We want a six-axis laser welding robot arm in the catalogue, with its welding head on. The buyers are small fabrication shops and a few training labs that weld frames and tubes in short runs. I expect about 300 a year. They can't pay big-factory prices, so aim for a build cost of €30,000, without the laser source and the control cabinet, which we already have. The supply is 200 V three-phase, 3 kW.

It should carry 15 kg including the head, anywhere out to 1.8 m from the base's turning axis to the wrist centre. I need 270° of swing at the base, 100°/s on the big axes and 300°/s at the wrist. The forearm end should roll at least one full turn each way without unwinding, and the head should tip 80° from the forearm's line. The beam must come back to a taught seam within 0.2 mm. Fit-up in these shops is poor, so the beam also has to sweep across the joint. Keep the whole thing under 600 kg so a small forklift can place it. The base must fit on our 800 mm square floor plate, with M20 anchors.

The laser is 2 kW. Its fibre is 10 mm thick with a water-cooled QBH plug. It must never bend tighter than 200 mm or twist more than 90° per metre. The head also needs argon and cooling water through 6 mm hoses. Nothing may hang along the outside of the forearm or wrist, because spatter burns it and fixtures snag it. These shops are full of weld fume and grinding dust, which must stay out of the motors. They have air at 4 to 6 bar and run from 5 to 40 °C.

The designer's answer:

**What sizes the arm**

The worst static case is the arm stretched level with 15 kg at its end. The worst wrist case is that load on its longest lever. I take the load's centre 300 ahead of the last wrist crossing and 150 off the last axis. The levers are then 0.43, 0.34 and 0.15 m on axes 4, 5 and 6, which gives 63, 50 and 22 N m.

The links are 1,000 and 1,030, so the wrist centre reaches 2,030. The spare reach lets the arm work bent at 1.8 m.

**A fibre that may not bend below 200**

With no lines outside, every joint must be hollow. A right-angled wrist knuckle is the usual choice. A fibre at 200 radius cuts a 90° corner by 200 × (1/cos 45° − 1) = 83, which no slim wrist can hold. At a 60° corner it cuts only 31. So axis 5 lies at 60° to both its neighbours, with crossings 110 apart. The bore is 70, or 62 inside the cable guides, and the fibre uses it from wall to wall.

The controller must keep twist within 150° and bend plus a third of twist within 115°, which should keep the radius at 200 or more. At 115° of bend the head stands 94° from the forearm.

**Hoses that must not wind up**

Clamped at both ends, the hoses would take two turns of roll in about a metre. Instead, argon, water and the scanner lead cross a hollow rotary union with a slip ring. It sits on the last drive gear, which turns by roll, bend and twist together, as the head does. The fibre passes through the union's 30 bore and turns freely back to a loop behind the robot.

Glands in the forearm's side would leave the hoses and the scanner lead hanging outside its rear end. So the four glands sit in the rear cover, beside the fibre's. The wrist motors fill three corners of the room behind the forearm, and these lines run straight through the fourth. Silicone seals them where they pass the motors' wall. Behind a blank plate in the forearm's side, a port 60 across lets fingers in to guide them on toward the union.

**Main axes**

A motor in line with its reducer would block the harness. So each motor stands 120 beside the swivel or shoulder axis, or 100 beside the elbow, and drives a hollow cycloidal reducer through spur gears. The sleeves leave 58 and 43 clear; the twelve-lead bundle is 31 across.

| Axis | Drive and ratio | Rated / peak, N m | Needed, N m |
|---|---|---|---|
| Swivel | 2 kW, 155:1 | 1,180 / 3,500 | acceleration only |
| Shoulder | 3.5 kW, 155:1 | 1,960 / 4,900 | 2,090 at full stretch |
| Elbow | 1.5 kW, 130:1 | 745 / 2,240 | 692 |

The needs are estimates still to be tested. At 1.8 m, with the lower arm level, the shoulder's need falls to about 1,940: the forearm's share shrinks by 0.22 × 692. Swivel and shoulder use the same type of reducer and gear, for cost.

Nine M16 bolts hold the shoulder by friction: 9 × 100 kN × 0.15 × 88 mm = 11,900 N m. The elbow's nine M12 hold 9 × 55 kN × 0.15 × 61 mm = 4,500 N m.

**Wrist motors at the elbow**

Three 0.6 kW motors with 12:1 gearheads weigh 9.7 kg. Placed at the wrist they would add about 95 N m to the elbow and take it past its rating. Beside the elbow axis they add almost nothing. Three tubular shafts run forward to 20-tooth pinions and 100-tooth ring gears, 60:1 in all. The rated torques are 95, 80 and 60 N m, against the 63, 50 and 22 above.

Over 20 K the aluminium forearm outgrows a steel shaft by 650 × 11×10⁻⁶ × 20 = 0.14. Each gearhead therefore locates its shaft alone, and the front ball bearing slides, with 0.5 to its seat's floor.

**Gears without tooth grinding**

The gears are 16MnCr5, hobbed or milled to finished size and then case-hardened. Grinding the teeth would give closer meshes, but it adds cost, which is still to be priced. In the wrist, eccentric pinion cartridges set the spur meshes to 0.06 and shims set the bevels to 0.1, which leaves room for hardening run-out.

This costs accuracy. Axis 6 loses 0.06/75 + 2 × 0.1/48 = 5 mrad when it reverses. The focus is 468 off that axis, so that is 2.3 mm, or ±1.2.

**Iron below, aluminium above**

Pedestal and turret are ductile iron; they add nothing to the shoulder's load. Lower arm, elbow housing, forearm, wrist and covers are A356, at well under half iron's density. At 300 a year sand casting suits these hollow shapes. Die-casting tools would not pay back, and weldments would need many seams to be airtight. Casting asks for draft, cored rooms and 3 mm of stock on machined faces. Walls are 15 in the pedestal's legs, 10 round the turret's motors, 9 in the lower arm, 7 in the forearm and 5 in most covers.

The four M20 anchors stand in wide feet. The shoulder's peak torque pulls about 4,900 / 0.445 / 2 = 5.5 kN on each rear one. Swung 45° toward a corner, the arm puts about 1.4 times that, 7.8 kN, on one anchor.

Plates and the air box are laser cut. Rings and sleeves are turned; the drive tubes are sawn.

**Keeping the dust out**

Nine NBR gaskets seal the covers and plates. A valve lets in shop air by one regulator to purge, or by two to run, and it flows through the hollow joints. A switch watches for 5 kPa and a relief valve opens at 20 kPa. The wrist gears have their own grease room.

**The head**

Blocks of 6061, milled and doweled together, carry the optics. The beam meets a scanning mirror at 60°, so a 20 mm beam way covers 20/cos 60° = 40 of mirror. A 200 mm lens sits 186 above the nozzle tip, which puts the focus 14 beyond it. The nozzle screws 4 each way. The protective window slides out in a drawer on two screws. A clamp in the grip takes pull and twist off the plug.

**Power, signals, assembly**

Each motor has separate power and signal leads. Clips grip the harness on both sides of each main joint, and it twists freely between them. The encoder backup cell has its own lid.

The pedestal comes first, then turret, lower arm, elbow and forearm go on. The wrist is shimmed on a bench and bolted on. The head follows, and then the union goes in through the forearm's side port; it comes out the same way.

**Check against the brief**

- 15 kg at 1.8 m: to be tested. About 1,940 of 1,960 N m at the shoulder is a thin margin, and so is 692 of 745 at the elbow. At full stretch the shoulder exceeds its continuous rating, so long holds there must be avoided. Once the parts are weighed, with the thicker neck and split gears, both sums must be redone; if either fails, that drive must grow.
- Reach: met, 2,030 against 1,800.
- Swing: met, 300° against 270°.
- Speed: met axis by axis, with 120°/s or more on the main axes and 360°/s at the wrist, except for the shoulder under load. Lifting at 1.8 m and 100°/s takes 1,940 × 1.75 rad/s = 3.4 kW, more than the supply gives, so there it is missed. With the drives held to 2.7 kW, a fifth lost in the gears and an estimated 15% in motor and drive, the shoulder alone lifts there at 2,700 × 0.8 × 0.85 / 1,940 = 0.95 rad/s, or about 54°/s at most. All three wrist axes turning the same way would ask 10,800 rpm of the twist motor, so combined moves must be slower.
- Roll: the joint turns twice each way against one; met if the fibre has the free length given below.
- Tipping 80°: reached while twist stays within about 57°; missed beyond that, where the fibre's limit comes first.
- 0.2 mm return: missed when the wrist reverses, ±1.2. Approached from one side, with the head aslant so its weight loads the teeth, it is to be tested.
- Beam sweep: provided; width to be tested.
- 2 kW laser, argon and water: collimator and mirror are rated for 2 kW, and the lines are 6 mm hoses; cooling is to be tested.
- Mass: to be tested. Arms of this class suggest about 507 kg with the head. How a forklift takes hold of it, and where its centre of mass then lies, must still be worked out.
- Floor plate: met, about 640 square on 800, with air box and connectors. M20 anchors fit.
- 200 V: met, all six servos are 200 V types. 3 kW: met only if the cabinet can cap the drives, which isn't known yet. A fast lift at full stretch would take 2,090 × 2.09 rad/s = 4.4 kW, so the controller must hold what all six drives draw together to 2.7 kW. That leaves 300 W for the brakes, the encoders and the cabinet itself. Whether welding keeps its pace under the cap is to be tested. The 2 kW laser source can't share this supply; the buyer must say what feeds it.
- Fibre radius: to be tested within the controller's limits.
- Fibre twist: to be tested. It is 935° / 11.6 m = 81°/m if the cell leaves 10 m of fibre free and the twist spreads evenly. The buyer has yet to confirm that length.
- Nothing outside forearm or wrist: met. The fibre, the hoses and the scanner lead all come in through the rear cover.
- Dust: purge to be tested. The shops' 4 to 6 bar lies within the 3.5 to 6.5 that the air box takes.
- 5 to 40 °C: shaft growth is covered; the rest is to be tested.
- €30,000: not costed; every bought unit, casting and machined part must be priced before release. Unground teeth, shared reducers and sand castings serve it.

Other weak spots: the elbow housing's neck sees an estimated ±50 MPa where the alloy bears about 55. The end stops catch only slow overtravel, and the wrist has none. So the controller must have safety-rated limits on all six axes, read from the motors' safety-rated encoders. The speed that they allow must fall toward the end of each range, and they must cut the drives in time if an axis runs faster. The cabinet is the buyer's own, and whether it can do this isn't known yet. The stopping angles that set them are to be measured before release.

**Still to be done**

The model below has none of these yet. All five hold up its release.

1. Thicken the elbow housing's neck to 50 / 27.5 = 1.8 times its section modulus, for a fatigue margin of two. Over 2 kg more there overloads the shoulder.
2. Fit sprung split gears in the wrist: 0.2 mm at 468 allows only 0.4 mrad. Their torque, weight and cost must be worked out.
3. Ask the buyer if about 54°/s will do when the shoulder lifts 15 kg at 1.8 m.
4. Ask the buyer if 57° of twist each way will do at 80° of tip.
5. Ask the buyer if the cabinet has safety-rated limits for six axes and can read these encoders. If not, it needs a safety controller that does. Ask too if it can cap the six drives at 2.7 kW together and keep the fibre's limits on bend and twist; if not, its motion controller must change.

design.py (build123d, millimetres) builds the pieces and their assembly, and ends with product, the parts list, where each made piece names the folder of its shop programs. Its other words: bodies: what moves as one, the first standing still; joins: how the copies of a body hold; joints: a tree, each at 0 in the pose drawn; loops: pins that close a linkage; couples: gears, screws, belts and cables; cables: drawn only; order: each copy with the way it comes from, and how far; show: about six seconds of the product at work; stands: false if it is held, hung or bolted down; mounted: what a wall, door or bench holds; yearly: how many are made in a year; spec: the ratings, loads, sizes and flows of such a product; drives: what moves each axis; tools: tool points with their payload. Part 1 of 6:

FILE: design.py
"""Six-axis hollow-wrist robot with a laser welding head. Millimetres and degrees."""

from functools import cache
from math import acos, atan2, copysign, cos, hypot, pi, radians, sin, tan
from typing import NamedTuple

from build123d import *


# ---------------------------------------------------------------- ways to state sizes

PITCHES = {3: 0.5, 4: 0.7, 5: 0.8, 6: 1, 8: 1.25, 10: 1.5, 12: 1.75, 16: 2}  # ISO 261, coarse
CLEARANCES = {3: 3.4, 4: 4.5, 5: 5.5, 6: 6.6, 8: 9, 10: 11, 12: 13.5, 16: 17.5, 20: 22}  # ISO 273, medium
HEADS = {3: (5.5, 2.5), 4: (7, 3), 5: (8.5, 4), 6: (10, 5), 8: (13, 6), 10: (16, 8), 12: (18, 10), 16: (24, 14)}  # ISO 4762: head, key
COUNTERBORES = {3: 6, 4: 7.5, 5: 9.5, 6: 11, 8: 14, 10: 17.5, 12: 20, 16: 26}
POINT = tan(radians(31))  # depth of a drill's point, by its radius
SLOT_PLAY = 1.5  # a dowel's slot is so much longer than it is wide


class Holes(NamedTuple):
    """Like holes that start in one face, whose z points out of the metal."""
    face: Plane
    spots: list
    d: float  # drill or reamer
    depth: float
    through: bool = False
    thread: tuple = None  # size, pitch, length
    sink: tuple = None  # counterbore or spot face: diameter, and how far it rises above the face
    reamed: bool = False
    slot: list = None  # the outline of a milled slot of the same width and depth


class Bore(NamedTuple):
    """A stepped bore that goes down from a face."""
    face: Plane
    steps: list  # radius, floor below the face, and the radius that is open before it is cut
    lead: float = 1  # chamfer at the mouth
    above: float = 4  # how far the metal may rise above the face


class FaceGroove(NamedTuple):
    """A round groove in a face, for an O-ring."""
    face: Plane
    inner: float
    outer: float
    depth: float


def tapped(face, spots, size, length, through=False, pitch=None):
    pitch = pitch or PITCHES[size]
    return Holes(face, spots, round(size - pitch + 0.01, 1), length if through else length + 3 * pitch, through, (size, pitch, length))


def clearance(face, spots, size, grip, sunk=0):
    """Screw holes; the heads bear on the face, which lies `sunk` below the surface."""
    return Holes(face, spots, CLEARANCES[size], grip, True, sink=(COUNTERBORES[size], sunk) if sunk else None)


def reamed(face, spots, d, depth, through=False):
    return Holes(face, spots, d, depth, through, reamed=True)


def hole_and_slot(holes):
    """For two dowels that are pressed into the mating piece: a reamed hole, and a slot that points at it and takes up the scatter of their distance."""
    first, second = (Vector(spot) for spot in holes.spots)
    way = (second - first).normalized() * SLOT_PLAY / 2
    return holes._replace(spots=holes.spots[:1], slot=[(end.X, end.Y, holes.d / 2) for end in (second - way, second + way)])


def mark(face, spot):
    """One of a pair of dimples that meet where an axis is at home; the face lies 2 outside the metal."""
    return Holes(face, [spot], 3, 4)


def polar(r, angle):
    return (r * cos(radians(angle)), r * sin(radians(angle)))


def circle_of(count, r, start=0):
    return [polar(r, start + 360 * k / count) for k in range(count)]


def grid(us, vs):
    return [(u, v) for u in us for v in vs]


def up(z, frame=Plane.XY):
    """The face at z in a frame, looking along +z."""
    return frame.offset(z)


def down(z, frame=Plane.XY):
    """The face at z in a frame, looking along -z; x is kept, so y turns round."""
    return Plane(frame.offset(z).origin, frame.x_dir, -frame.z_dir)


def flipped(spots):
    return [(u, -v) for u, v in spots]


def within(frame, inner):
    return Plane(frame.location * (inner.location if isinstance(inner, Plane) else inner))


def along_x(x, way=1):
    """A face across x, looking along +x or -x; its first coordinate is y."""
    return Plane((x, 0, 0), (0, 1, 0), (way, 0, 0))


def along_y(y, way=1):
    """A face across y, looking along +y or -y; its first coordinate is x, its second is z seen from -y."""
    return Plane((0, y, 0), (1, 0, 0), (0, way, 0))


def belt(corners):
    """An outline, anticlockwise, as a belt round circles (u, v, r), from corners (u, v) or (u, v, radius); r < 0 is hollow."""
    circles = []
    for before, (u, v, *r), after in zip(corners[-1:] + corners, corners, corners[1:] + corners[:1]):
        a, b = Vector(u - before[0], v - before[1]).normalized(), Vector(after[0] - u, after[1] - v).normalized()
        r = copysign(r[0], a.cross(b).Z) if r else 0
        shift = r / (1 + a.dot(b))
        circles.append((u - shift * (a.Y + b.Y), v + shift * (a.X + b.X), r))
    return circles


def oblong(half_u, half_v, r, u=0, v=0):
    return [(u + i * (half_u - r), v + j * (half_v - r), r) for i, j in ((1, -1), (1, 1), (-1, 1), (-1, -1))]


def grown(circles, by):
    return [(u, v, r + by) for u, v, r in circles]


def runs(circles):
    """The straight runs of a belt: start, end, and the direction of the outward normal."""
    lines = []
    for (u, v, r), (s, t, q) in zip(circles, circles[1:] + circles[:1]):
        normal = atan2(t - v, s - u) - acos((r - q) / hypot(s - u, t - v))
        lines.append(((u + r * cos(normal), v + r * sin(normal)), (s + q * cos(normal), t + q * sin(normal)), normal))
    return lines


def chamfered(profile):
    """A turned profile (r, z) or (r, z, chamfer), with its chamfers as points."""
    points = []
    for before, (r, z, *size), after in zip(profile[-1:] + profile, profile, profile[1:] + profile[:1]):
        for other in (before, after) if size else ():
            share = size[0] / hypot(other[0] - r, other[1] - z)
            points.append((r + (other[0] - r) * share, z + (other[1] - z) * share))
        points += [] if size else [(r, z)]
    return points

# ---------------------------------------------------------------- axes and pose

SHOULDER_HEIGHT, ARM_LENGTH, FOREARM_LENGTH = 700, 1000, 1030
OBLIQUE, BEND_LENGTH = 60, 110  # axis 5 to axes 4 and 6, and between its crossings with them
LEAN, RISE = 45.5, 2
STOCK = 3  # on the machined faces of castings
GASKET, GASKET_GAP = 1.0, 0.8  # as cut, and as squeezed
SLIP, TIGHT, REGISTER = 0.02, 0.006, 0.07  # off the radius of a spigot; interference on the radius of a bearing's journal or seat, k6 or K7; play on the radius of a milled register
SMALL_BLEND, BLEND = 3, 6  # radii where cast shapes run into each other
SHIM, NIP = 0.5, 0.2  # shims are picked in steps of 0.01; the gap under a ring that clamps a bearing

ARM_AT = Plane(Pos(0, 0, SHOULDER_HEIGHT) * Rot(0, -LEAN, 0))
FORE_AT = within(ARM_AT, Pos(0, 0, ARM_LENGTH) * Rot(0, LEAN - RISE, 0))
WRIST_AT = within(FORE_AT, Pos(FOREARM_LENGTH, 0, 0))
SLANT, ACROSS = Vector(cos(radians(OBLIQUE)), 0, -sin(radians(OBLIQUE))), Vector(sin(radians(OBLIQUE)), 0, cos(radians(OBLIQUE)))
# Wrist frames: the origin is a crossing of two axes, z runs away from it, x points to the side where the bevel gears mesh.
BACK = Plane((0, 0, 0), (0, 0, -1), (-1, 0, 0))
DOWN = Plane((0, 0, 0), -ACROSS, SLANT)
UP = Plane(SLANT * BEND_LENGTH, ACROSS, -SLANT)
OUT = Plane(SLANT * BEND_LENGTH, (0, 0, 1), (1, 0, 0))
BACK_AT, DOWN_AT, OUT_AT = (within(WRIST_AT, frame) for frame in (BACK, DOWN, OUT))

# ---------------------------------------------------------------- main drives


class Cycloid(NamedTuple):
    """A hollow two-stage cycloidal reducer. z = 0 is the face on which its case is bolted; the output lies toward +z."""
    pilot_r: float
    flange_r: float
    flange: float
    body_r: float
    body_end: float
    seal_r: float
    out_r: float
    out_face: float
    case_spots: list
    out_spots: list
    sleeve_r: float
    gear_teeth: int
    gear_screw_r: float
    ratio: float


LARGE = Cycloid(130, 173.5, 26, 142, 62, 115, 100, 72, circle_of(8, 158, 22.5), circle_of(9, 88), 32.5, 98, 51, 34.86)  # RV-200C
SMALL = Cycloid(99.5, 125, 18, 106, 45, 90, 78, 53, [polar(116.5, 48 + 24 * k) for k in range(12)], circle_of(9, 61), 25, 78, 41, 36.75)  # RV-100C
PILOT_LENGTH, OUT_PILOT, OUT_SEAL = 22, 7, 11
HUB_FACE, GEAR_BACK, CHAMBER_END, MOTOR_FACE = -34, -56, -62, -90
MODULE, PINION_TEETH, BACKLASH = 2, 22, 0.05  # off the teeth of each spur gear, so a pair has twice that
SLEEVE_SEAL, SLEEVE_END, SLEEVE_GRIP, SLEEVE_COLLAR = (7.5, 8), -82, 19, 4  # seal: height and width
SLEEVE_SEAT = 1.03  # over the seal's track: ground to press into the casting
SERVO_HALF, SERVO_PILOT, SERVO_FLANGE, SERVO_SHAFT, SERVO_REACH = 65, 55, 12, 11, 55  # 130 frame: radii of spigot and shaft
SERVO_SPOTS, SERVO_BRAKE, SERVO_ENCODER = circle_of(4, 72.5, 45), 35, 30
SERVO_STACKS, SERVO_PLUGS = {"Swivel": 120, "Shoulder": 150, "Elbow": 100}, {"Swivel": 40, "Shoulder": 40, "Elbow": 23}  # length; thread of the power plug
SERVO_KEY = (6, 6, 36)  # DIN 6885 A
# A motor closes its gear case, so it has a shaft seal, and an O-ring round its spigot
MOTOR_RING, MOTOR_RING_SEAT = (2 * SERVO_PILOT, 2), (57.7, 1.5)  # bore and cord; radius and depth
PINION_FACE, PINION_HUB, PINION_BACK = 23, 17, 10
PINION = [(SERVO_SHAFT, PINION_BACK, 0.5), (PINION_HUB, PINION_BACK, 0.5), (PINION_HUB, SERVO_REACH + 1 - PINION_FACE), (MODULE * (PINION_TEETH + 2) / 2, SERVO_REACH + 1 - PINION_FACE, 0.5),
          (MODULE * (PINION_TEETH + 2) / 2, SERVO_REACH + 1, 0.5), (SERVO_SHAFT, SERVO_REACH + 1, 0.5)]
PINION_WASHER = [(4.5, 0), (16, 0, 0.3), (16, 3, 0.3), (4.5, 3)]


def motor_offset(size):
    return MODULE * (size.gear_teeth + PINION_TEETH) / 2


def motor_at(size, joint=Plane.XY):
    return within(joint, Pos(motor_offset(size), 0, MOTOR_FACE))


def centre_gear_profile(size):
    tip, pilot = MODULE * (size.gear_teeth + 2) / 2, size.sleeve_r + 9
    return [(pilot, HUB_FACE - 10, 0.5), (tip - 16, HUB_FACE - 10), (tip - 14, GEAR_BACK), (tip, GEAR_BACK, 0.5), (tip, HUB_FACE - 2, 0.5),
            (size.gear_screw_r + 10, HUB_FACE - 2), (size.gear_screw_r + 8, HUB_FACE), (pilot, HUB_FACE, 0.5)]


def centre_gear_holes(size):
    return clearance(down(HUB_FACE - 10), circle_of(6, size.gear_screw_r), 6, 10)


def sleeve_profile(size):
    r, face = size.sleeve_r, size.out_face
    return [(r - 3.5, SLEEVE_END, 1), (r, SLEEVE_END, 1.5), (r, face), (r + 4, face), (r + 4, face + SLEEVE_COLLAR), (r + SLEEVE_SEAT, face + SLEEVE_COLLAR),
            (r + SLEEVE_SEAT, face + SLEEVE_COLLAR + SLEEVE_GRIP, 1), (r - 3.5, face + SLEEVE_COLLAR + SLEEVE_GRIP, 1)]


def case_bores(size, joint):
    """On the motor's side: for the reducer's spigot, the sleeve's seal, and the motor's O-ring and spigot."""
    r = size.sleeve_r
    return [Bore(joint, [(size.pilot_r + REGISTER, -PILOT_LENGTH - 2, size.pilot_r - 8)]),
            Bore(up(CHAMBER_END, joint), [(r + SLEEVE_SEAL[0], -SLEEVE_SEAL[1], r - 4), (r + 2, -16, r - 4)]),
            Bore(down(0, motor_at(size, joint)), [(MOTOR_RING_SEAT[0], -MOTOR_RING_SEAT[1], PINION_WELL - 3), (SERVO_PILOT, -6, PINION_WELL - 3)], 0.3)]


def output_bore(size, joint, plate):
    """On the output's side: for its spigot, the sleeve's collar and the sleeve's press seat."""
    r = size.sleeve_r
    return Bore(down(size.out_face - OUT_PILOT + 1, joint), [(size.out_r + REGISTER, 1 - OUT_PILOT, r - 4), (r + 4.5, 1 - OUT_PILOT - SLEEVE_COLLAR, r - 4), (r + 1, -OUT_PILOT - plate - 4, r - 4)], 0.5, 2)


def motor_holes(size, joint):
    return tapped(down(0, motor_at(size, joint)), SERVO_SPOTS, 8, 16)


def grease_holes(size, joint):
    """The inlet, and the vent of the gear chamber, whose plug goes in as soon as grease shows there."""
    return tapped(down(CHAMBER_END - 13, joint), [polar(size.sleeve_r + 32, angle) for angle in (180, 90)], 8, 16, True)._replace(sink=(14, 3))


def drain_spot(size):
    """The old grease is driven right through the reducer, and leaves by a passage in its output."""
    return polar(size.sleeve_r + 23, DRAIN_ANGLE)


def drain_hole(joint):
    return Holes(up(LARGE.out_face + OUT_PLATE, joint), [drain_spot(LARGE)], 9, OUT_PLATE + 1, thread=(10, 1, 12), sink=(16, 4))


def post_hole(clip, reach, length, through, sink):
    """For the post that carries a harness clip."""
    return tapped(within(clip, along_x(-POST_HEIGHT - CLIP_LUG / 2)), [(reach, 0)], 8, length, through)._replace(sink=sink)


def bracket_holes(frame, length):
    return tapped(frame, BRACKET_SPOTS, 6, length, True)


PINION_WELL, WELL_FLOOR, MOTOR_PAD, MOTOR_PLATE, DRAIN_ANGLE = 29, -19, oblong(66, 66, 14), 25, 260
# The aluminium castings are heat treated to T6. Thick hardened washers keep them below 100 MPa under the reducers' bolts, whose friction holds
# 11,900 Nm at the shoulder (9 x M16 at 100 kN) and 7,900 Nm at the elbow's case (12 x M10 at 38 kN); its output's nine M12 at 55 kN, with 27 of thread, hold 4,500 Nm
SHOULDER_WASHER, ELBOW_WASHER = (17, 40, 6), (10.5, 25, 4)  # DIN 7349: bore, outside, thickness
# The harness is clamped on both sides of each main joint, and twists freely between. Its twelve, eight and six leads pack to 30.7, 23.1 and 19.4,
# so the rubber-lined clips of 30, 22 and 18 squeeze them. A clip's ring lies about its z, and its lug along its y
LARGE_CLIP, MIDDLE_CLIP, SMALL_CLIP = (15, 31), (11, 27), (9, 25)  # radius of the ring, and reach to the screw
CLIP_WIDTH, CLIP_LUG, POST_HEIGHT = 20, 2, 48
BRACKET_SHEET, BRACKET_HALF, BRACKET_FOOT, BRACKET_CLIP, BRACKET_REACH = 4, 14, 36, 132, 52  # the foot stands clear of the swivel's bore, and the upright leans in to the clip
BRACKET_SPOTS, BRACKET_TOP = grid((15, 29), (BRACKET_REACH,)), BRACKET_CLIP + 12
BRACKET_FRONT = [(BRACKET_REACH - BRACKET_HALF, 0), (BRACKET_REACH + BRACKET_HALF, 0), (BRACKET_REACH + BRACKET_HALF, 20), (LARGE_CLIP[1] + 11, BRACKET_TOP), (LARGE_CLIP[1] - 10, BRACKET_TOP),
                 (LARGE_CLIP[1] - 10, BRACKET_CLIP - 12), (BRACKET_REACH - BRACKET_HALF, 20)]
BRACKET_BOLTS = clearance(up(BRACKET_SHEET), BRACKET_SPOTS, 6, BRACKET_SHEET)
BRACKET_THREAD = tapped(along_x(-CLIP_LUG / 2), [(LARGE_CLIP[1], BRACKET_CLIP)], 6, BRACKET_SHEET, True)
CASE_Z, CASE_Y, ELBOW_Y = 400, 240, 242
SWIVEL = Plane((0, 0, CASE_Z), (*polar(1, 225), 0), (0, 0, -1))
SHOULDER = Plane((0, CASE_Y, SHOULDER_HEIGHT), (1, 0, 0), (0, 1, 0))
ELBOW = Plane((0, ELBOW_Y, ARM_LENGTH), (0, 0, -1), (0, -1, 0))  # in the lower arm
SWIVEL_OUT = down(CASE_Z)
SHOULDER_OUT = along_y(CASE_Y)  # in the lower arm
ELBOW_OUT = along_y(ELBOW_Y, -1)  # in the elbow housing
OUT_PLATE, HUB_PLATE = 25, 28

# ---------------------------------------------------------------- pedestal

DECK, DRUM_R, DRUM_LOW, DRUM_EDGE, PEDESTAL_REAR, LEG_FRONT = 366, 190, 212, 230, -400, 100
LEG_IN, LEG_OUT, LEG_WEB, LEG_RIM, FOOT, FOOT_OUT = 156, 230, 15, 15, 28, 248
LEG = belt([(PEDESTAL_REAR - STOCK, -STOCK), (LEG_FRONT, -STOCK), (LEG_FRONT - 7, DECK, 165), (PEDESTAL_REAR - STOCK, DECK)])
LEG_RECESS = belt([(PEDESTAL_REAR + LEG_RIM, FOOT, 15), (LEG_FRONT - LEG_RIM, FOOT, 18), (LEG_FRONT - 7 - LEG_RIM, DECK - LEG_RIM, 150), (PEDESTAL_REAR + LEG_RIM, DECK - LEG_RIM, 15)])
LEG_WINDOW = [(-14, 80, 26), (-46, 124, 58), (-86, 108, 54)]
SKIRT = belt([(DRUM_R - 10, 165), (DRUM_R + 2, 165), (DRUM_R + 1, DRUM_EDGE), (DRUM_R - 10, DRUM_EDGE + 1)])
ARCH = belt([(-LEG_IN, 60), (LEG_IN, 60), (LEG_IN, DRUM_EDGE - 4, 55), (-LEG_IN, DRUM_EDGE - 4, 55)])
REAR_FOOT = belt([(PEDESTAL_REAR - STOCK, LEG_IN + 5), (-250, LEG_IN + 5), (-250, LEG_OUT - 2), (-305, FOOT_OUT, 30), (PEDESTAL_REAR - STOCK, FOOT_OUT)])
REAR_WING = belt([(LEG_IN + 5, 10), (FOOT_OUT - 2, 10), (FOOT_OUT - 2, 95, 10), (LEG_OUT - 2, 135), (LEG_IN + 5, 135)])
DUCT_LOW, DUCT_WALL = 160, 12
DRUM = belt([(0, DRUM_LOW - STOCK), (132, DRUM_LOW - STOCK), (134, DRUM_LOW + 2), (DRUM_R + 1, DRUM_EDGE), (DRUM_R - 2, DECK + 2, 6), (176, DECK + 2), (175, 352, 3), (147, 352, 3),
             (146, 335), (97, 335), (96, CASE_Z - LARGE.out_face + STOCK), (0, CASE_Z - LARGE.out_face + STOCK)])
DRUM_ROOM = belt([(0, DRUM_LOW + 16), (130, DRUM_LOW + 16), (DRUM_R - 10, DRUM_EDGE + 11, 8), (DRUM_R - 12, 336, 6), (162, 336, 5), (158, 316, 6), (125, 312, 20), (110, CASE_Z - LARGE.out_face - OUT_PLATE - 2), (0, CASE_Z - LARGE.out_face - OUT_PLATE - 2)])
HATCH_R, HATCH_PLATE_R, HATCH_PLATE, PLATE = 106, 130, 4, 6  # plates that carry threads are the thicker
HATCH_SPOTS = circle_of(6, 119, 30)
PORT_Z, PORT, PORT_PLATE = 262, oblong(122, 72, 15), oblong(150, 98, 10)
PORT_SPOTS = grid((-137, 0, 137), (-86, 86)) + grid((-137, 137), (0,))
PORT_FACE = within(along_x(PEDESTAL_REAR, -1), Pos(0, -PORT_Z))
BOX_PAD_Y, BOX_SPOTS = -234, grid((-318, -178), (135, 325))
PURGE_SPOTS = [(-280, 245), (-280, 285)]  # for the purge tube and the lead of the air box
STOP_R = 207
ANCHOR_HOLES = clearance(down(0), grid((40,), (-202, 202)) + grid((-345,), (-222, 222)), 20, FOOT + 6)  # for M20 floor anchors
PEDESTAL_BOLTS = clearance(up(LARGE.out_face + OUT_PLATE, SWIVEL_OUT), LARGE.out_spots, 16, OUT_PLATE, sunk=4)
FOOT_DOWELS = Holes(up(FOOT), grid((-372, -318), (-239, 239)), 8, FOOT + STOCK, True)  # pilots for the floor's dowels
PEDESTAL_FIXING = clearance(up(CASE_Z - LARGE.out_face + STOCK), circle_of(4, 56, 45), 6, OUT_PLATE + 2 * STOCK)  # for the machining fixture
HATCH_HOLES = tapped(down(DRUM_LOW), HATCH_SPOTS, 6, 10)
PORT_HOLES = tapped(PORT_FACE, PORT_SPOTS, 6, 12)
BOX_HOLES = tapped(along_y(BOX_PAD_Y, -1), BOX_SPOTS, 8, 16)
PURGE_HOLE = Holes(along_y(-LEG_IN - LEG_WEB, -1), PURGE_SPOTS, 14.5, LEG_WEB + 1, True, (16, 1.5, LEG_WEB + 1))
EARTH_BOSS = tapped(down(CASE_Z - LARGE.out_face - OUT_PLATE - 4), [(0, 56)], 5, 9)._replace(sink=(20, 3))  # left bare for the earth lug
MARK_LUG = (199, 15, 338, 10)  # x of its face, half width, z, half height
PEDESTAL_MARK = mark(along_x(MARK_LUG[0] + 2), (0, MARK_LUG[2]))

# Stop block, for axes 1 and 3, with a urethane buffer at each end. Its dowel takes 65 kN of shear off the bolts.
# The stops end a slow overtravel, as when the arm is taught or its brakes are freed; from full speed, the controller's limits must brake it before them
STOP_BLOCK, STOP_HEIGHT, STOP_SPOTS = oblong(50, 14, 0), 27, [(-18, 0), (18, 0)]
BUFFER_D, BUFFER_LENGTH, STOP_DOWEL = 25, 26, (12, 30)
STOP_BOLTS = clearance(up(16), STOP_SPOTS, 10, 16, sunk=STOP_HEIGHT - 16)
STOP_SEAT = reamed(up(STOP_HEIGHT), [(0, 0)], STOP_DOWEL[0], STOP_HEIGHT, True)
STOP_ENDS = [tapped(along_x(50 * way, way), [(0, way * STOP_HEIGHT / 2)], 8, 12) for way in (1, -1)]
SWIVEL_STOP = Plane((-STOP_R, 0, DECK + 2), (0, 1, 0), (0, 0, 1))


def stop_holes(frame):
    return [tapped(frame, STOP_SPOTS, 10, 16.5), reamed(frame, [(0, 0)], STOP_DOWEL[0], 15.5)]


# ---------------------------------------------------------------- turret and dome

RING = belt([(0, CASE_Z - STOCK), (176, CASE_Z - STOCK), (177, DECK + 6), (186, DECK + 6), (187, CASE_Z), (222, CASE_Z), (222, CASE_Z + 13, 4), (208, CASE_Z + 20, 8), (208, 502, 10), (180, 520), (0, 520)])
RING_ROOM = belt([(0, CASE_Z + 28), (197, CASE_Z + 28, 8), (197, 497, 8), (170, 514), (0, 514)])
DRUM_FLANGE = belt([(0, -48), (205, -48), (222, -38, 6), (222, STOCK), (0, STOCK)])  # about the shoulder axis
# y, half width, bottom, top, fullness of the lower half
BULB = [(-218, 90, 590, 760, 2.1), (-207, 152, 548, 800, 2.2), (-190, 190, 508, 850, 2.2), (-150, 207, 470, 892, 2.3), (-80, 215, 452, 909, 3.1), (0, 216, 448, 910, 3.8),
        (70, 216, 452, 910, 3.3), (140, 215, 468, 911, 2.3), (205, 214, 486, 912, 2)]
TURRET_WALL = 10
MOTOR_NICHE, NICHE_WALL = grown(MOTOR_PAD, 1), 7  # the swivel motor's flange passes the turret's neck in a niche, round which the wall swells
RIM_AT = Plane((0, -80, SHOULDER_HEIGHT), (1, 0, 0), (0, -1, 1))
RIM = (222, -196, 301, 3.0, 2.1)  # half width, lower and upper end, fullness of the lower and the upper half
RIM_BEAD, RIM_LIP, RIM_SCREWS = 12, 22, 14
DOME_FLANGE, DOME_WALL = 7, 5
DOME = [(0, 15, 15, 15), (22, 18, 17, 36), (45, 26, 25, 72), (66, 44, 44, 125), (80, 76, 76, 182), (87, 125, 120, 238)]  # height, and inset at the sides, the lower and the upper end
LOW_PADS, LOW_PAD = grid((-113, 113), (481,)), (13, 44, 227)  # y, z; half width, half height, x of the face
HIGH_PADS, HIGH_PAD = grid((0, 105), (682,)), (11, 41, 228)
TOP_LUG = (-50, 22, 203, 238, 950)  # x from and to, y from and to, top; it stops the arm as it leans forward
LOW_LUG = belt([(-72, 198), (-BUFFER_LENGTH, 208), (-BUFFER_LENGTH, 256, 2), (-50, 252, 4)])  # stops it as it leans back: from the dog's back face, and from the axis
SWIVEL_DOG = belt([(182, -11), (226, -35), (226, 35), (182, 11)])  # its flanks meet the buffers squarely
SKIRT_RIB, SKIRT_RIBS = belt([(182, -10), (191, -5), (191, 5), (182, 10)]), 8  # they pass inside the stop block
MARK_PAD = (214, 44, CASE_Z + 2, CASE_Z + 30)  # x from, half width, z from and to
MARK_AT = within(along_x(MARK_PAD[0] + 12), Pos(0, CASE_Z + 16))  # the plate's notch stands over the pedestal's dimple where axis 1 is at home
MARK_PLATE, MARK_SHEET, MARK_SPOTS = belt([(-28, -11, 1), (-2, -11), (0, -7), (2, -11), (28, -11, 1), (28, 11, 1), (-28, 11, 1)]), 1.5, grid((-22, 22), (0,))
MARK_BOLTS, MARK_HOLES = clearance(up(MARK_SHEET), MARK_SPOTS, 3, MARK_SHEET), tapped(MARK_AT, MARK_SPOTS, 3, 6)
TURRET_MARK = mark(along_x(-224, -1), (232, -SHOULDER_HEIGHT))
TURRET_BRACKET = Plane((0, 0, CASE_Z - CHAMBER_END + 12), (0, -1, 0), (0, 0, 1))  # on the swivel's gear case
BRACKET_FLAT = oblong(22, 17, 5.5, 15, BRACKET_REACH)
VENTS = [Plane((*polar(226, angle), 486), (0, 0, 1), (*polar(1, angle), 0)) for angle in (-66, -114)]
VENT_HOLES = [tapped(vent, [(0, 0)], 20, 27, False, 1.5) for vent in VENTS]
CASE_HOLES = [tapped(up(0, joint), LARGE.case_spots, 16, 28) for joint in (SWIVEL, SHOULDER)]
TURRET_FIXING = [clearance(up(STOCK, joint), [polar(165, a) for a in angles], 6, 30 + STOCK) for joint, angles in ((SWIVEL, (45, -45, -90, -135)), (SHOULDER, (-45, -90, -135, 180)))]  # for the machining fixture
PAD_HOLES = [tapped(along_x(way * LOW_PAD[2], way), [(y, way * (z + dz)) for y, z in LOW_PADS for dz in (-24, 24)], 10, 18) for way in (1, -1)]
HIGH_PAD_HOLES = tapped(along_x(HIGH_PAD[2]), [(y, z + dz) for y, z in HIGH_PADS for dz in (-22, 22)], 6, 10)


def rim_point(turn, side=0, low=0, high=0):
    """A point of the dome's outline, drawn in at the sides and at its ends."""
    half, bottom, top, low_full, high_full = RIM
    middle = (low - high) * 0.25
    c, s = cos(turn), sin(turn)
    full, end = (high_full, top - high) if s >= 0 else (low_full, bottom + low)
    r = (abs(c) ** full + abs(s) ** full) ** (-1 / full)
    return ((half - side) * r * c, middle + abs(end - middle) * r * s)


RIM_SPOTS = [rim_point(2 * pi * k / RIM_SCREWS, 7.5, 7.5, 7.5) for k in range(RIM_SCREWS)]
RIM_HOLES = tapped(RIM_AT, RIM_SPOTS, 5, 9)
DOME_HOLES = clearance(up(DOME_FLANGE - 2), RIM_SPOTS, 5, DOME_FLANGE - 2, sunk=4)

# ---------------------------------------------------------------- lower arm: z along it, y as the shoulder axis

ARM_IN, ARM_SPLIT, HUB_OUT, HEAD_OUT, ARM_WALL = 246, 282, 450, 426, 9
ARM = [(0, 158, 445), (120, 146, 445), (240, 127, 444), (360, 115, 441), (520, 108, 435), (700, 101, 427), (900, 94, 419)]  # z, half depth, outer face
ARM_BEVEL, ARM_KNUCKLE = 38, ARM_SPLIT - 5.5  # the round of the knuckle is widest on the parting
HUB = belt([(0, ELBOW_Y - STOCK - CASE_Y), (203, ELBOW_Y - STOCK - CASE_Y), (205, ARM_SPLIT - CASE_Y), (203, 52, 10), (167, 105, 30), (163, HUB_OUT - CASE_Y + STOCK), (0, HUB_OUT - CASE_Y + STOCK)])
HUB_WELL = belt([(0, -20), (182, -20), (178, 48, 5), (149, 48, 3), (147, 65), (97, 65), (96, LARGE.out_face - STOCK), (0, LARGE.out_face - STOCK)])
HUB_ROOM = belt([(0, LARGE.out_face + OUT_PLATE + 2), (154, LARGE.out_face + OUT_PLATE + 2, 10), (153, 188, 6), (134, 194), (134, 240), (0, 240)])
HUB_RING = (200, 165)  # the hub's rim runs on round through the arm, whose core leaves it this radius and ends blunt at this z
HUB_COVER_R, HUB_HATCH_R, HUB_COVER_SPOTS = 163, 134, circle_of(8, 149, 22.5)
HUB_COVER = belt([(0, -STOCK), (HUB_COVER_R, -STOCK), (HUB_COVER_R - 1, 16.5, 8), (100, 19), (0, 19)])
HUB_COVER_ROOM = belt([(0, -STOCK - 1), (132, -STOCK - 1), (128, 9, 5), (0, 13)])
DROP = [(52, -146, 46), (0, 0, 146), (-52, -146, 46)]  # outline of the arm's head about the elbow axis
HEAD_LIP, HEAD_FLOOR = 16, 26
ELBOW_CASE_R, ELBOW_CASE_FOOT = 97, 14  # the elbow's gear case leaves room for the reducer's bolts, and its foot spreads over the reducer's spigot
ELBOW_CASE = belt([(0, CHAMBER_END - 14), (ELBOW_CASE_R, CHAMBER_END - 14), (ELBOW_CASE_R, 1 - HEAD_FLOOR - ELBOW_CASE_FOOT), (ELBOW_CASE_R + ELBOW_CASE_FOOT, 1 - HEAD_FLOOR), (0, 1 - HEAD_FLOOR)])
DROP_SPOTS = [polar(137, a) for a in (-10, 40, 90, 140, 190)] + [(-110, -96), (110, -96), (-55, -182), (55, -182)]
ELBOW_COVER_FLANGE, ELBOW_COVER_HEIGHT, COVER_WALL = 9, 84, 5
ARM_BOSS = (555, 42, 3.5)  # z, radius, height
ARM_PAD = (305, 20, 12)  # z, half width, height: on the front face
ARM_LUG = (770, 16, 30)  # on the rear face
ARM_TAG = (320, 9, 22)  # on the outer face: z, half width, half length
ARM_GATE = (131, ARM_SPLIT + 14)  # the flat on that pad where the gate is milled off: x, and y to which it reaches
ARM_SEAT = (128, 390)  # the flat at that pad's outer end, under a screw for a hose bracket: x, and y from which it reaches
ARM_PAD_HOLE = tapped(along_x(ARM_SEAT[0]), [(ARM_SEAT[1] + 16, ARM_PAD[0])], 8, 12)
ELBOW_STOP = Plane((0, ELBOW_Y, ARM_LENGTH - 171), (1, 0, 0), (0, -1, 0))
# One dog on the hub carries two buffers, which meet the turret's lugs a little beyond the range; it is drawn where it meets the top lug
SHOULDER_RANGE, OVERTRAVEL = (-65, 130), 2  # from upright
DOG_AT, DOG_FACE, DOG_BACK, DOG_BUFFER = Rot(0, -SHOULDER_RANGE[1] - OVERTRAVEL, 0), TOP_LUG[0] - BUFFER_LENGTH, -30, (226, 240)  # x of its front face, angle of its back face; the buffers' y and radius
DOG_SIDE = belt([(DOG_FACE, 160, 3), (DOG_FACE, 255, 4), (-98, 252, 8), (*polar(258, 90 - DOG_BACK), 4), (*polar(222, 90 - DOG_BACK), 8), (-140, 135, 3)])
DOG_HOLES = [tapped(Plane(DOG_AT * Rot(0, lean, 0) * along_x(x, way).location), [(DOG_BUFFER[0], way * DOG_BUFFER[1])], 8, 12) for lean, x, way in ((0, DOG_FACE, 1), (DOG_BACK, 0, -1))]
LOW_LUG_AT = Pos(0, 0, SHOULDER_HEIGHT) * Rot(0, SHOULDER_RANGE[0] - OVERTRAVEL + DOG_BACK, 0) * DOG_AT
DOG_IN, DOG_OUT, DOG_GAP = 214, 292, (226, 245)  # y from and to; the radius and y that they leave free round the turret's flange
HUB_CLIP, HEAD_CLIP = Plane((-25, 386, 110), (0, 1, 0), (0, 0, 1)), Plane((87, 365, ARM_LENGTH - 20), (0, 1, 0), (0, 0, 1))
ARM_POSTS = [post_hole(HUB_CLIP, MIDDLE_CLIP[1], 14, False, (20, 4)), post_hole(HEAD_CLIP, SMALL_CLIP[1], 15, True, (20, 4))]
ARM_MARKS = [mark(along_x(-205.5, -1), (252, 0)), mark(along_x(-150, -1), (250, -ARM_LENGTH))]
HEAD_FACE = Plane((0, HEAD_OUT, ARM_LENGTH), (-1, 0, 0), (0, 1, 0))
ARM_BOLTS = clearance(up(LARGE.out_face + OUT_PLATE, SHOULDER_OUT), LARGE.out_spots, 16, OUT_PLATE)._replace(sink=(SHOULDER_WASHER[1] + 2, 4))
ELBOW_BOLTS = clearance(down(-HEAD_FLOOR + 2, ELBOW), SMALL.case_spots, 10, HEAD_FLOOR - 2)._replace(sink=(ELBOW_WASHER[1] + 1, 12))
HUB_HOLES = tapped(along_y(HUB_OUT), HUB_COVER_SPOTS, 6, 13)
HEAD_HOLES = tapped(HEAD_FACE, DROP_SPOTS, 6, 14)
HUB_COVER_HOLES = clearance(up(8), HUB_COVER_SPOTS, 6, 8, sunk=10)
ELBOW_COVER_HOLES = clearance(up(ELBOW_COVER_FLANGE - 2), DROP_SPOTS, 6, ELBOW_COVER_FLANGE - 2, sunk=4)
ARM_TAG_HOLES = tapped(along_y(450), [(0, -ARM_TAG[0] + dz) for dz in (-11, 11)], 6, 9)

# ---------------------------------------------------------------- elbow housing and forearm: x along the forearm, from the elbow axis

HOUSING_REAR, HOUSING_FRONT, MOTOR_WALL, FOREARM_FRONT = 24, 134, 14, 848
HOUSING_SECTION = (110, 152, 66)  # half width, half height, corner
HOUSING_ROOM = oblong(100, 120, 42)
ELBOW_HUB_R, ELBOW_HUB_BACK = 150, 114
ELBOW_HUB_WALL = (8, 14)  # of its back, in the middle and at the rim
ELBOW_HUB = belt([(0, SMALL.out_face - STOCK), (74, SMALL.out_face - STOCK), (75, 46), (109, 46, 3), (111, 22, 3), (129, 22, 3), (130, 4), (ELBOW_HUB_R + 3, 4), (ELBOW_HUB_R + 3, 30), (ELBOW_HUB_R - 6, 42, 8),
                  (ELBOW_HUB_R - 10, ELBOW_Y - ELBOW_HUB_BACK - 11, 20), (0, ELBOW_Y - ELBOW_HUB_BACK)])
ELBOW_HUB_ROOM = belt([(0, SMALL.out_face + HUB_PLATE), (80, SMALL.out_face + HUB_PLATE, 10), (110, 58, 10), (134, 58, 6), (131, ELBOW_Y - ELBOW_HUB_BACK - 10 - ELBOW_HUB_WALL[1], 14),
                       (0, ELBOW_Y - ELBOW_HUB_BACK - ELBOW_HUB_WALL[0])])
ELBOW_WINDOW = oblong(36, 64, 15, 76)  # passes the harness, and cores out the neck
# The neck between hub and housing reaches out to the hub's rim, which takes the forearm's side loads, and is blended into both
ELBOW_NECK, NECK_BLEND = [(46, -111, 14), (97, -49, 26), (101, 0, 26), (97, 49, 26), (46, 111, 14), (46, 0, 17)], 12
ELBOW_DOG = (186, 2, 91, 26)  # radius, from angle, angle spanned, width
TOP_PAD = (42, 30, 172)  # half length, half width, top
FLANGE_SPOTS, FLANGE_DOWELS, REAR_SPOTS = grid((-42, 0, 42), (-139, 139)), [(-21, 140), (21, -140)], grid((-38, 38), (-140, 140)) + grid((-75, 75), (-135, 135))
SHAFT_R, SHAFT_ANGLES = 90, {"Roll": 129.6, "Bend": 230.4, "Twist": 309.6}  # from +y toward +z
SHAFT_SPOTS = {name: polar(SHAFT_R, angle) for name, angle in SHAFT_ANGLES.items()}
GEARHEAD_SPOTS, GEARHEAD_PILOT, GEARHEAD_FLANGE, GEARHEAD_PAD = circle_of(4, 35, 45), 25, 8, oblong(30, 30, 8)  # square flange 60: spigot 50, 4 x M5 on 70
HOUSING_BOLTS = tapped(down(SMALL.out_face, ELBOW_OUT), flipped(SMALL.out_spots), 12, HUB_PLATE, True)
HOUSING_HOLES = tapped(along_x(HOUSING_FRONT), FLANGE_SPOTS, 10, 25)
HOUSING_DOWELS = reamed(along_x(HOUSING_FRONT), FLANGE_DOWELS, 8, 12)
REAR_HOLES = tapped(along_x(HOUSING_REAR, -1), REAR_SPOTS, 6, 14)
GEARHEAD_HOLES = tapped(along_x(HOUSING_FRONT), [(y + u, z + v) for y, z in SHAFT_SPOTS.values() for u, v in GEARHEAD_SPOTS], 5, MOTOR_WALL, True)
TOP_PAD_HOLES = tapped(up(TOP_PAD[2]), grid((55, 103), (0,)), 10, 18)
EXHAUST_HOLE = Holes(down(5 - TOP_PAD[2]), [((HOUSING_REAR + HOUSING_FRONT) / 2, 0)], 14.5, 50, thread=(16, 1.5, 15), sink=(24, 5))  # for the purge air, in the lower pad
ELBOW_WELL = (108, 47)  # the floor that faces the reducer's case is milled: radius and z
ELBOW_DRAIN_AT = within(ELBOW_OUT, Rot(0, 0, DRAIN_ANGLE) * along_x(145).location * Pos(0, 66))  # the outlet is led out through a rib
ELBOW_DRAIN = [Holes(down(SMALL.out_face, ELBOW_OUT), flipped([drain_spot(SMALL)]), 8, 14), Holes(ELBOW_DRAIN_AT, [(0, 0)], 9, 98, thread=(10, 1, 13))]
HOUSING_CLIP = Plane((73, 72, 14), (-1, 0, 0), (0, 1, 0))
HOUSING_POST, HOUSING_MARK = post_hole(HOUSING_CLIP, SMALL_CLIP[1], 12, True, (24, 4)), mark(along_x(-ELBOW_HUB_R - 5, -1), (230, 0))
# The laser's fibre comes in straight along axis 4, by a conduit through the motors' room. It is clamped in the head's grip alone: the rear gland grips the conduit, not the fibre,
# which slides and turns in the rotary union, the conduit and its bush. Ten metres of it hang free from the cell's balancer behind, and the wrist's turns spread over that length.
# The conduit and the union pass the plug
CONDUIT_R, CONDUIT_WALL, CONDUIT_LENGTH, CONDUIT_FRONT, FIBRE_GLAND = 17.5, 1.5, 390, HOUSING_FRONT - 3, 50
CONDUIT_SEAT = Bore(along_x(CONDUIT_FRONT - 7, -1), [(CONDUIT_R + 0.05, -7, 0), (CONDUIT_R - CONDUIT_WALL, -11, 0)], 0.5, 1)

REAR_FLANGE, REAR_LENGTH = 12, 248
REAR_COVER = [(REAR_FLANGE - 1, 106, 132, 58), (60, 103, 124, 44), (REAR_LENGTH, 97, 116, 32)]  # distance from its flange, half width, half height, corner
REAR_EDGE, REAR_MOUTH = 24, oblong(101, 126, 52)
REAR_COVER_HOLES = clearance(up(REAR_FLANGE - 2), REAR_SPOTS, 6, REAR_FLANGE - 2, sunk=4)
FIBRE_HOLE = Holes(up(REAR_LENGTH), [(0, 0)], FIBRE_GLAND + 0.5, COVER_WALL, True)

FOREARM_FLANGE, FOREARM_HALF, FOREARM_WALL, FOREARM_CORNER, FRONT_WALL = 20, 97, 7, 44, 26
FOREARM_HEIGHTS = (124, 102)  # half heights at the rear and at the front
SIDE_BOSSES = [(296, 52), (700, 36), (772, 40)]  # x, radius
SIDE_BOSS, SIDE_Y = 3.5, 101
SIDE_X, SIDE_FRAME, SIDE_PORT = 560, oblong(228, 66, 16), oblong(206, 44, 14)
SIDE_SPOTS = grid((-195, -65, 65, 195), (-55, 55))
SIDE_COVER_HEIGHT = 11
EDGE_PADS = [SIDE_X + x for x in (-195, -65, 65, 195)]


def forearm_height(x):
    return FOREARM_HEIGHTS[0] + (FOREARM_HEIGHTS[1] - FOREARM_HEIGHTS[0]) * (x - HOUSING_FRONT) / (FOREARM_FRONT - HOUSING_FRONT)


BOSS_R, BOSS_Y = 8, SIDE_Y - 2  # a row of bosses for hose brackets along each edge, shut with screws
BOSS_HOLES = tapped(along_y(BOSS_Y), [(x, way * round(forearm_height(x) - 16)) for x in EDGE_PADS for way in (1, -1)], 6, 10)
PROCESS_X, PROCESS_PORT = 200, 30
PROCESS_PLATE = belt([(-42, -108, 6), (30, -108, 6), (30, -60), (72, 0, 10), (30, 60), (30, 108, 6), (-42, 108, 6)])
PROCESS_SPOTS = grid((-26, 20), (-48, 48))
# The hoses and the scanner's lead come in by four glands in the rear cover, and run through the corner that the three wrist motors leave free. Silicone seals them in the motors' wall
PROCESS_GLANDS, GLAND_PAD, GLAND_WALL = grid((34, 58), (-78, -54)), oblong(23, 23, 8, 46, -66), 8
LINE_PASSAGES = Holes(along_x(HOUSING_FRONT), flipped(PROCESS_GLANDS), 10.5, MOTOR_WALL, True)
POST, POST_RELIEF, POST_HOLE = [(0, -11), (4, -11, 0.9), (4, 0), (9, 0, 0.3), (9, POST_HEIGHT, 1), (0, POST_HEIGHT)], (4, 3.1, -2.5, 0), tapped(up(POST_HEIGHT), [(0, 0)], 6, 12)
CARTRIDGE_R, CARTRIDGE_COLLAR, ECCENTRIC = 24, (26, 3), 0.3  # of the pinions' cartridges; collar: radius and depth
SHAFT_BOSS, SHAFT_SEAT, RING_LEAD = 31, 64, 0.7  # radius and length; lead-in for a cartridge's O-ring
SEAT_SPOTS = [(y - ECCENTRIC * z / SHAFT_R, z + ECCENTRIC * y / SHAFT_R) for y, z in SHAFT_SPOTS.values()]
CARTRIDGE_LOCKS = [tapped((up if z > 0 else down)(z + copysign(CARTRIDGE_R + 12, z)), [(FOREARM_FRONT - 30, y * copysign(1, z))], 6, 13, True) for y, z in SEAT_SPOTS]
BEND_SUPPORT, TWIST_SUPPORT = (60, 68, 8), (47.5, 60, 13)  # ball bearings at the ring gears, thin-section and 61819: radii and width
# The forearm is too long for the lathe, so the twist gear's bearing runs in a ground steel sleeve, which is bonded into a bore with play
SUPPORT_WALL, SUPPORT_DEPTH, BOND = 2.5, 16, 0.05

SUPPORT_SLEEVE = [(TWIST_SUPPORT[1] - TIGHT, 0, 0.3), (TWIST_SUPPORT[1] + SUPPORT_WALL, 0, 0.5), (TWIST_SUPPORT[1] + SUPPORT_WALL, SUPPORT_DEPTH - NIP, 0.3), (TWIST_SUPPORT[1] - TIGHT, SUPPORT_DEPTH - NIP, 0.7)]
SUPPORT_BORE = Bore(along_x(FOREARM_FRONT), [(TWIST_SUPPORT[1] + SUPPORT_WALL + BOND, -SUPPORT_DEPTH, 40)], 0.3, 1)
STUD_HOLES = tapped(down(-114), grid((EDGE_PADS[2],), (-12, -46)), 6, 17, True)
NOSE_SPOTS, NOSE_DOWELS = [polar(101, a) for a in (30, 150, 210, 330)], [polar(97, 75), polar(97, 255)]
LINER_R = 42
FOREARM_BOLTS, BOLT_LEDGE = clearance(along_x(HOUSING_FRONT + FOREARM_FLANGE - 2), FLANGE_SPOTS, 10, FOREARM_FLANGE - 2), 129  # the ledge is milled down to that height
FOREARM_DOWELS = hole_and_slot(reamed(along_x(HOUSING_FRONT, -1), flipped(FLANGE_DOWELS), 8, 12))
FOREARM_NOSE = tapped(along_x(FOREARM_FRONT), NOSE_SPOTS, 8, 19)
FOREARM_NOSE_DOWELS = reamed(along_x(FOREARM_FRONT), NOSE_DOWELS, 6, 10)
SIDE_FACE, PROCESS_FACE = within(along_y(SIDE_Y), Pos(SIDE_X, 0)), within(along_y(SIDE_Y), Pos(PROCESS_X, 0))
SIDE_HOLES = tapped(SIDE_FACE, SIDE_SPOTS, 6, 11)
PROCESS_HOLES = tapped(PROCESS_FACE, PROCESS_SPOTS, 6, 11)
SIDE_COVER_HOLES = clearance(up(SIDE_COVER_HEIGHT - 3), SIDE_SPOTS, 6, SIDE_COVER_HEIGHT - 3, sunk=4)

# ---------------------------------------------------------------- wrist, in the frames BACK, DOWN and OUT

BORE_R, THIN, CLIP = 35, 8, 1.5  # the clear bore; the square section of the crossed-roller bearings; retaining rings
BODY_BEARING, TUBE_BEARING, HUB_BEARING, FLANGE_BEARING = 70, 55, 50, 45  # radii of their bores
TUBE_OUTER, TUBE_WIDTH, TUBE_SHOULDERS = 72.5, 15, (61, 68)  # the tube bearing is an RB11015; the radii of its shoulders
LAND = 2.5  # height of a shoulder at a bearing's ring
BODY_SEAL, FLANGE_SEAL = (7.5, 7), (5, 5)  # height, width
# Each wrist mesh is set as the wrist is built: a spur mesh to 0.06 of backlash by turning its pinion's eccentric cartridge, a bevel mesh to 0.1 by a shim. That takes up
# the run-out that hardening leaves (+-0.045 and +-0.07 a pair) and a start 20 K colder (0.013 and 0.017), and the gears sit on their ground registers without play.
# With the gearhead's 1 arcmin, a reversal loses 0.9 mrad on axis 4, 2.5 on axis 5 and 5 on axis 6, or +-1.2 at the focus. So a point repeats only from the side from which
# it was taught, and seams are welded with the head aslant, where its weight keeps each mesh on one flank.
RING_BACKLASH, BEVEL_BACKLASH = 0.03, 0.05  # off the teeth of each gear
BEVEL_MODULE, TWIST_TEETH, BEND_TEETH, BEVEL_FACE = 3, 32, 40, 9
CONE = (180 - OBLIQUE) / 2
RING_MODULE, RING_TEETH, SHAFT_TEETH, RING_FACE, RING_PILOT = 1.5, 100, 20, 14, 3
RING_TIP, SHAFT_TIP = RING_MODULE * (RING_TEETH + 2) / 2, RING_MODULE * (SHAFT_TEETH + 2) / 2
RING_Z = {"Roll": 127, "Bend": 143, "Twist": 159}
SEAM, COLLAR, COLLAR_R, RIM_R, RIM_FACE = 100, 78, 88, 94, 64
ROLL_SEAT, TUBE_SEAT, HUB_SEAT, BEND_SEAT, FLANGE_SEAT = 112, COLLAR, 52, 54, 48  # where the bearings begin
BELL_FACE, SUPPORT_SEATS = HUB_SEAT + SHIM, {"Bend": 158, "Twist": 183}
NOSE_BACK = FOREARM_LENGTH - FOREARM_FRONT

# Wrist housing: x from the forearm's front face, half width, half height, corner
NOSE = [(-STOCK, FOREARM_HALF, FOREARM_HEIGHTS[1], FOREARM_CORNER), (36, 96.2, 101, 45), (50, 95.4, 99.5, 52), (68, 93, 95.5, 72), (NOSE_BACK - SEAM + STOCK, 89.5, 90, 87)]
NOSE_ROOM = belt([(0, -30), (86.5, -30), (85.5, NOSE_BACK - ROLL_SEAT - THIN - STOCK), (72.5, NOSE_BACK - ROLL_SEAT - THIN - STOCK), (72.5, NOSE[-1][0]), (0, NOSE[-1][0])])
# The seats of the thin bearings in the three wrist castings are finished on the lathe, each with its shoulder
NOSE_BORES = [Bore(along_x(0, -1), [(89.5, ROLL_SEAT + THIN - NIP - NOSE_BACK, 70)]),
              Bore(along_x(NOSE_BACK - ROLL_SEAT - THIN + NIP, -1), [(BODY_BEARING + THIN - TIGHT, NIP - THIN, 70), (BODY_BEARING + THIN - LAND, SEAM - ROLL_SEAT - THIN - STOCK - 1, 70)], 0.5, 0),
              Bore(along_x(NOSE_BACK - SEAM), [(BODY_BEARING + LAND + BODY_SEAL[0], -BODY_SEAL[1], 70)], 0.5)]
NOSE_WELLS = [Holes(along_x(0, -1), flipped([SHAFT_SPOTS[name]]), 36, NOSE_BACK - RING_Z[name] + 3, sink=(36, 0)) for name in SHAFT_ANGLES]
RETAINER_SPOTS = [polar(83.5, a) for a in (25, 90, 160, 200, 270, 340)]
NOSE_BOLTS = clearance(along_x(48), NOSE_SPOTS, 8, 48)
NOSE_NOTCH = 7  # radius of the notches for the bolts' heads
NOSE_DOWEL_HOLES = hole_and_slot(reamed(along_x(0, -1), flipped(NOSE_DOWELS), 6, 10))
NOSE_HOLES = tapped(along_x(NOSE_BACK - ROLL_SEAT - THIN + NIP, -1), RETAINER_SPOTS, 4, 8.5)
NOSE_GREASE = tapped(along_y(95.5), [(20, 0)], 8, 7, True)._replace(sink=(14, 2))  # the wrist's inlet
NOSE_MARK = mark(along_y(93.5), (74, 0))
ROLL_RETAINER = [(BODY_BEARING + THIN - LAND, 0, 0.3), (89.3, 0, 0.5), (89.3, 5, 0.5), (BODY_BEARING + THIN - LAND, 5, 0.3)]
ROLL_RETAINER_HOLES = clearance(up(5), RETAINER_SPOTS, 4, 5)

COLLAR_SPOTS, COLLAR_PILOT, COLLAR_BORE, COLLAR_STEP = circle_of(8, 81, 22.5), 76, 74, 8
# A ring gear and the tool flange each have twelve screws and three spring pins: 370 Nm at the least by friction, and 660 Nm more in the pins
GEAR_SCREWS, GEAR_PINS, PIN_DEPTH = 12, 3, 7
GEAR_CIRCLES, GEAR_HEADS = {"Roll": 64.6, "Bend": 50.2, "Twist": 39.6}, {"Roll": 136.5, "Bend": 152, "Twist": 178}  # radius of the screws, and z under their heads
TUBES = {"Roll": (59.5, BODY_BEARING, ROLL_SEAT + THIN), "Bend": (45.5, TUBE_BEARING, RING_Z["Bend"]), "Twist": (BORE_R, 44, RING_Z["Twist"] + THIN)}  # bore, outside, where the ring gear's register begins
REGISTERS = {name: outside + TIGHT * (name != "Twist") for name, (_, outside, _) in TUBES.items()}  # a ring gear is ground to its tube's own size
TUBE_ENDS = {name: start + RING_PILOT - NIP * (name != "Twist") for name, (_, _, start) in TUBES.items()}  # the roll gear seats on its bearing's ring, and the bend gear on the spacer behind its bearing


def pin_holes(face, r, start, depth=PIN_DEPTH + 1, through=False):
    return Holes(face, circle_of(GEAR_PINS, r, start + 180 / GEAR_SCREWS), 4, depth, through)


TUBE_HOLES = {name: [tapped(up(TUBE_ENDS[name]), circle_of(GEAR_SCREWS, r), 4, 11), pin_holes(up(TUBE_ENDS[name]), r, 0)] for name, r in GEAR_CIRCLES.items()}
GEAR_HOLES = {name: [clearance(up(head), circle_of(GEAR_SCREWS, GEAR_CIRCLES[name]), 4, head - TUBES[name][2] - RING_PILOT, sunk=sunk), pin_holes(up(head + sunk), GEAR_CIRCLES[name], 0, head + sunk - TUBES[name][2] - RING_PILOT, True)]
              for name, head in GEAR_HEADS.items() for sunk in [max(RING_Z[name] + RING_FACE - head, 0) * (name == "Roll")]}
TUBE_BACK, SEAL_TRACK = TUBE_SEAT + TUBE_WIDTH, BODY_BEARING + LAND
ROLL_SLEEVE = [(TUBE_OUTER - TIGHT, COLLAR - 4, 0.5), (COLLAR_PILOT - SLIP, COLLAR - 4, 0.5), (COLLAR_PILOT - SLIP, COLLAR), (COLLAR_R, COLLAR, 1), (COLLAR_R, SEAM - 1, 1), (SEAL_TRACK, SEAM - 1),
               (SEAL_TRACK, ROLL_SEAT, 0.8), (BODY_BEARING + TIGHT, ROLL_SEAT), (BODY_BEARING + TIGHT, TUBE_ENDS["Roll"], 0.5), (TUBES["Roll"][0], TUBE_ENDS["Roll"], 0.5),
               (TUBES["Roll"][0], TUBE_BACK + 1), (TUBE_SHOULDERS[1], TUBE_BACK + 1), (TUBE_SHOULDERS[1], TUBE_BACK), (TUBE_OUTER - TIGHT, TUBE_BACK)]
# The roll body presses this ring onto the tube bearing's outer ring; it is faced to stand 0.03 proud
SLEEVE_RING = [(TUBE_SHOULDERS[1], COLLAR - COLLAR_STEP, 0.3), (COLLAR_PILOT - 0.1, COLLAR - COLLAR_STEP, 0.3), (COLLAR_PILOT - 0.1, COLLAR - 4 - NIP), (TUBE_OUTER - 0.1, COLLAR - 4 - NIP),
               (TUBE_OUTER - 0.1, TUBE_SEAT, 0.3), (TUBE_SHOULDERS[1], TUBE_SEAT, 0.3)]
COLLAR_HOLES = clearance(up(SEAM - 7), COLLAR_SPOTS, 5, SEAM - 7 - COLLAR, sunk=6)
COLLAR_MARK = mark(along_y(-COLLAR_R - 2, -1), (0, 90))
BEND_TUBE = [(HUB_BEARING + THIN - TIGHT, BELL_FACE, 0.5), (BODY_BEARING + TIGHT, BELL_FACE, 0.5), (BODY_BEARING + TIGHT, 67), (TUBE_SHOULDERS[0], 73), (TUBE_SHOULDERS[0], TUBE_SEAT), (TUBE_BEARING + TIGHT, TUBE_SEAT),
             (TUBE_BEARING + TIGHT, TUBE_ENDS["Bend"], 1), (TUBES["Bend"][0], TUBE_ENDS["Bend"], 0.5), (TUBES["Bend"][0], 66), (HUB_BEARING + THIN - LAND, 66),
             (HUB_BEARING + THIN - LAND, BELL_FACE + THIN + SHIM), (HUB_BEARING + THIN - TIGHT, BELL_FACE + THIN + SHIM)]
BEND_SPACER = [(TUBE_BEARING + 0.1, TUBE_BACK, 0.3), (58.5, TUBE_BACK, 0.3), (58.5, RING_Z["Bend"], 0.3), (TUBE_BEARING + 0.1, RING_Z["Bend"], 0.3)]
BEVEL_SCREW_R, BEVEL_FLANGE, HALF_TOOTH = 65.5, 46, 180 / BEND_TEETH
TOOTH_FIRST = Plane(Rot(0, 0, 180 / TWIST_TEETH))
BEVEL_HOLES = clearance(down(BEVEL_FLANGE), circle_of(8, BEVEL_SCREW_R), 4, HUB_SEAT - BEVEL_FLANGE)
BELL_HOLES = tapped(down(BELL_FACE), circle_of(8, BEVEL_SCREW_R, -HALF_TOOTH), 4, 11)
# Shims: inner and outer radius. The bevel, twist and flange shims set the three bevel meshes; a hub shim lets its bearing's outer ring stand 0.02 proud, so that the bend bevel clamps it
SHIMS = {"Bevel": (HUB_BEARING + THIN - LAND, BODY_BEARING - 0.2), "Twist": (HUB_BEARING + 0.2, HUB_BEARING + LAND), "Flange": (FLANGE_BEARING + 0.2, FLANGE_BEARING + LAND),
         "Hub": (HUB_BEARING + THIN - LAND, HUB_BEARING + THIN - 0.2)}
SHIM_HOLES = Holes(up(SHIM), circle_of(8, BEVEL_SCREW_R), CLEARANCES[4], SHIM, True)


def hub_groove(seat):
    """For the snap ring behind a hub bearing, which is picked to sit tight in it: radius from and to, z from and to."""
    return (HUB_BEARING + TIGHT, HUB_BEARING - 1.5, seat + THIN, seat + THIN + CLIP)
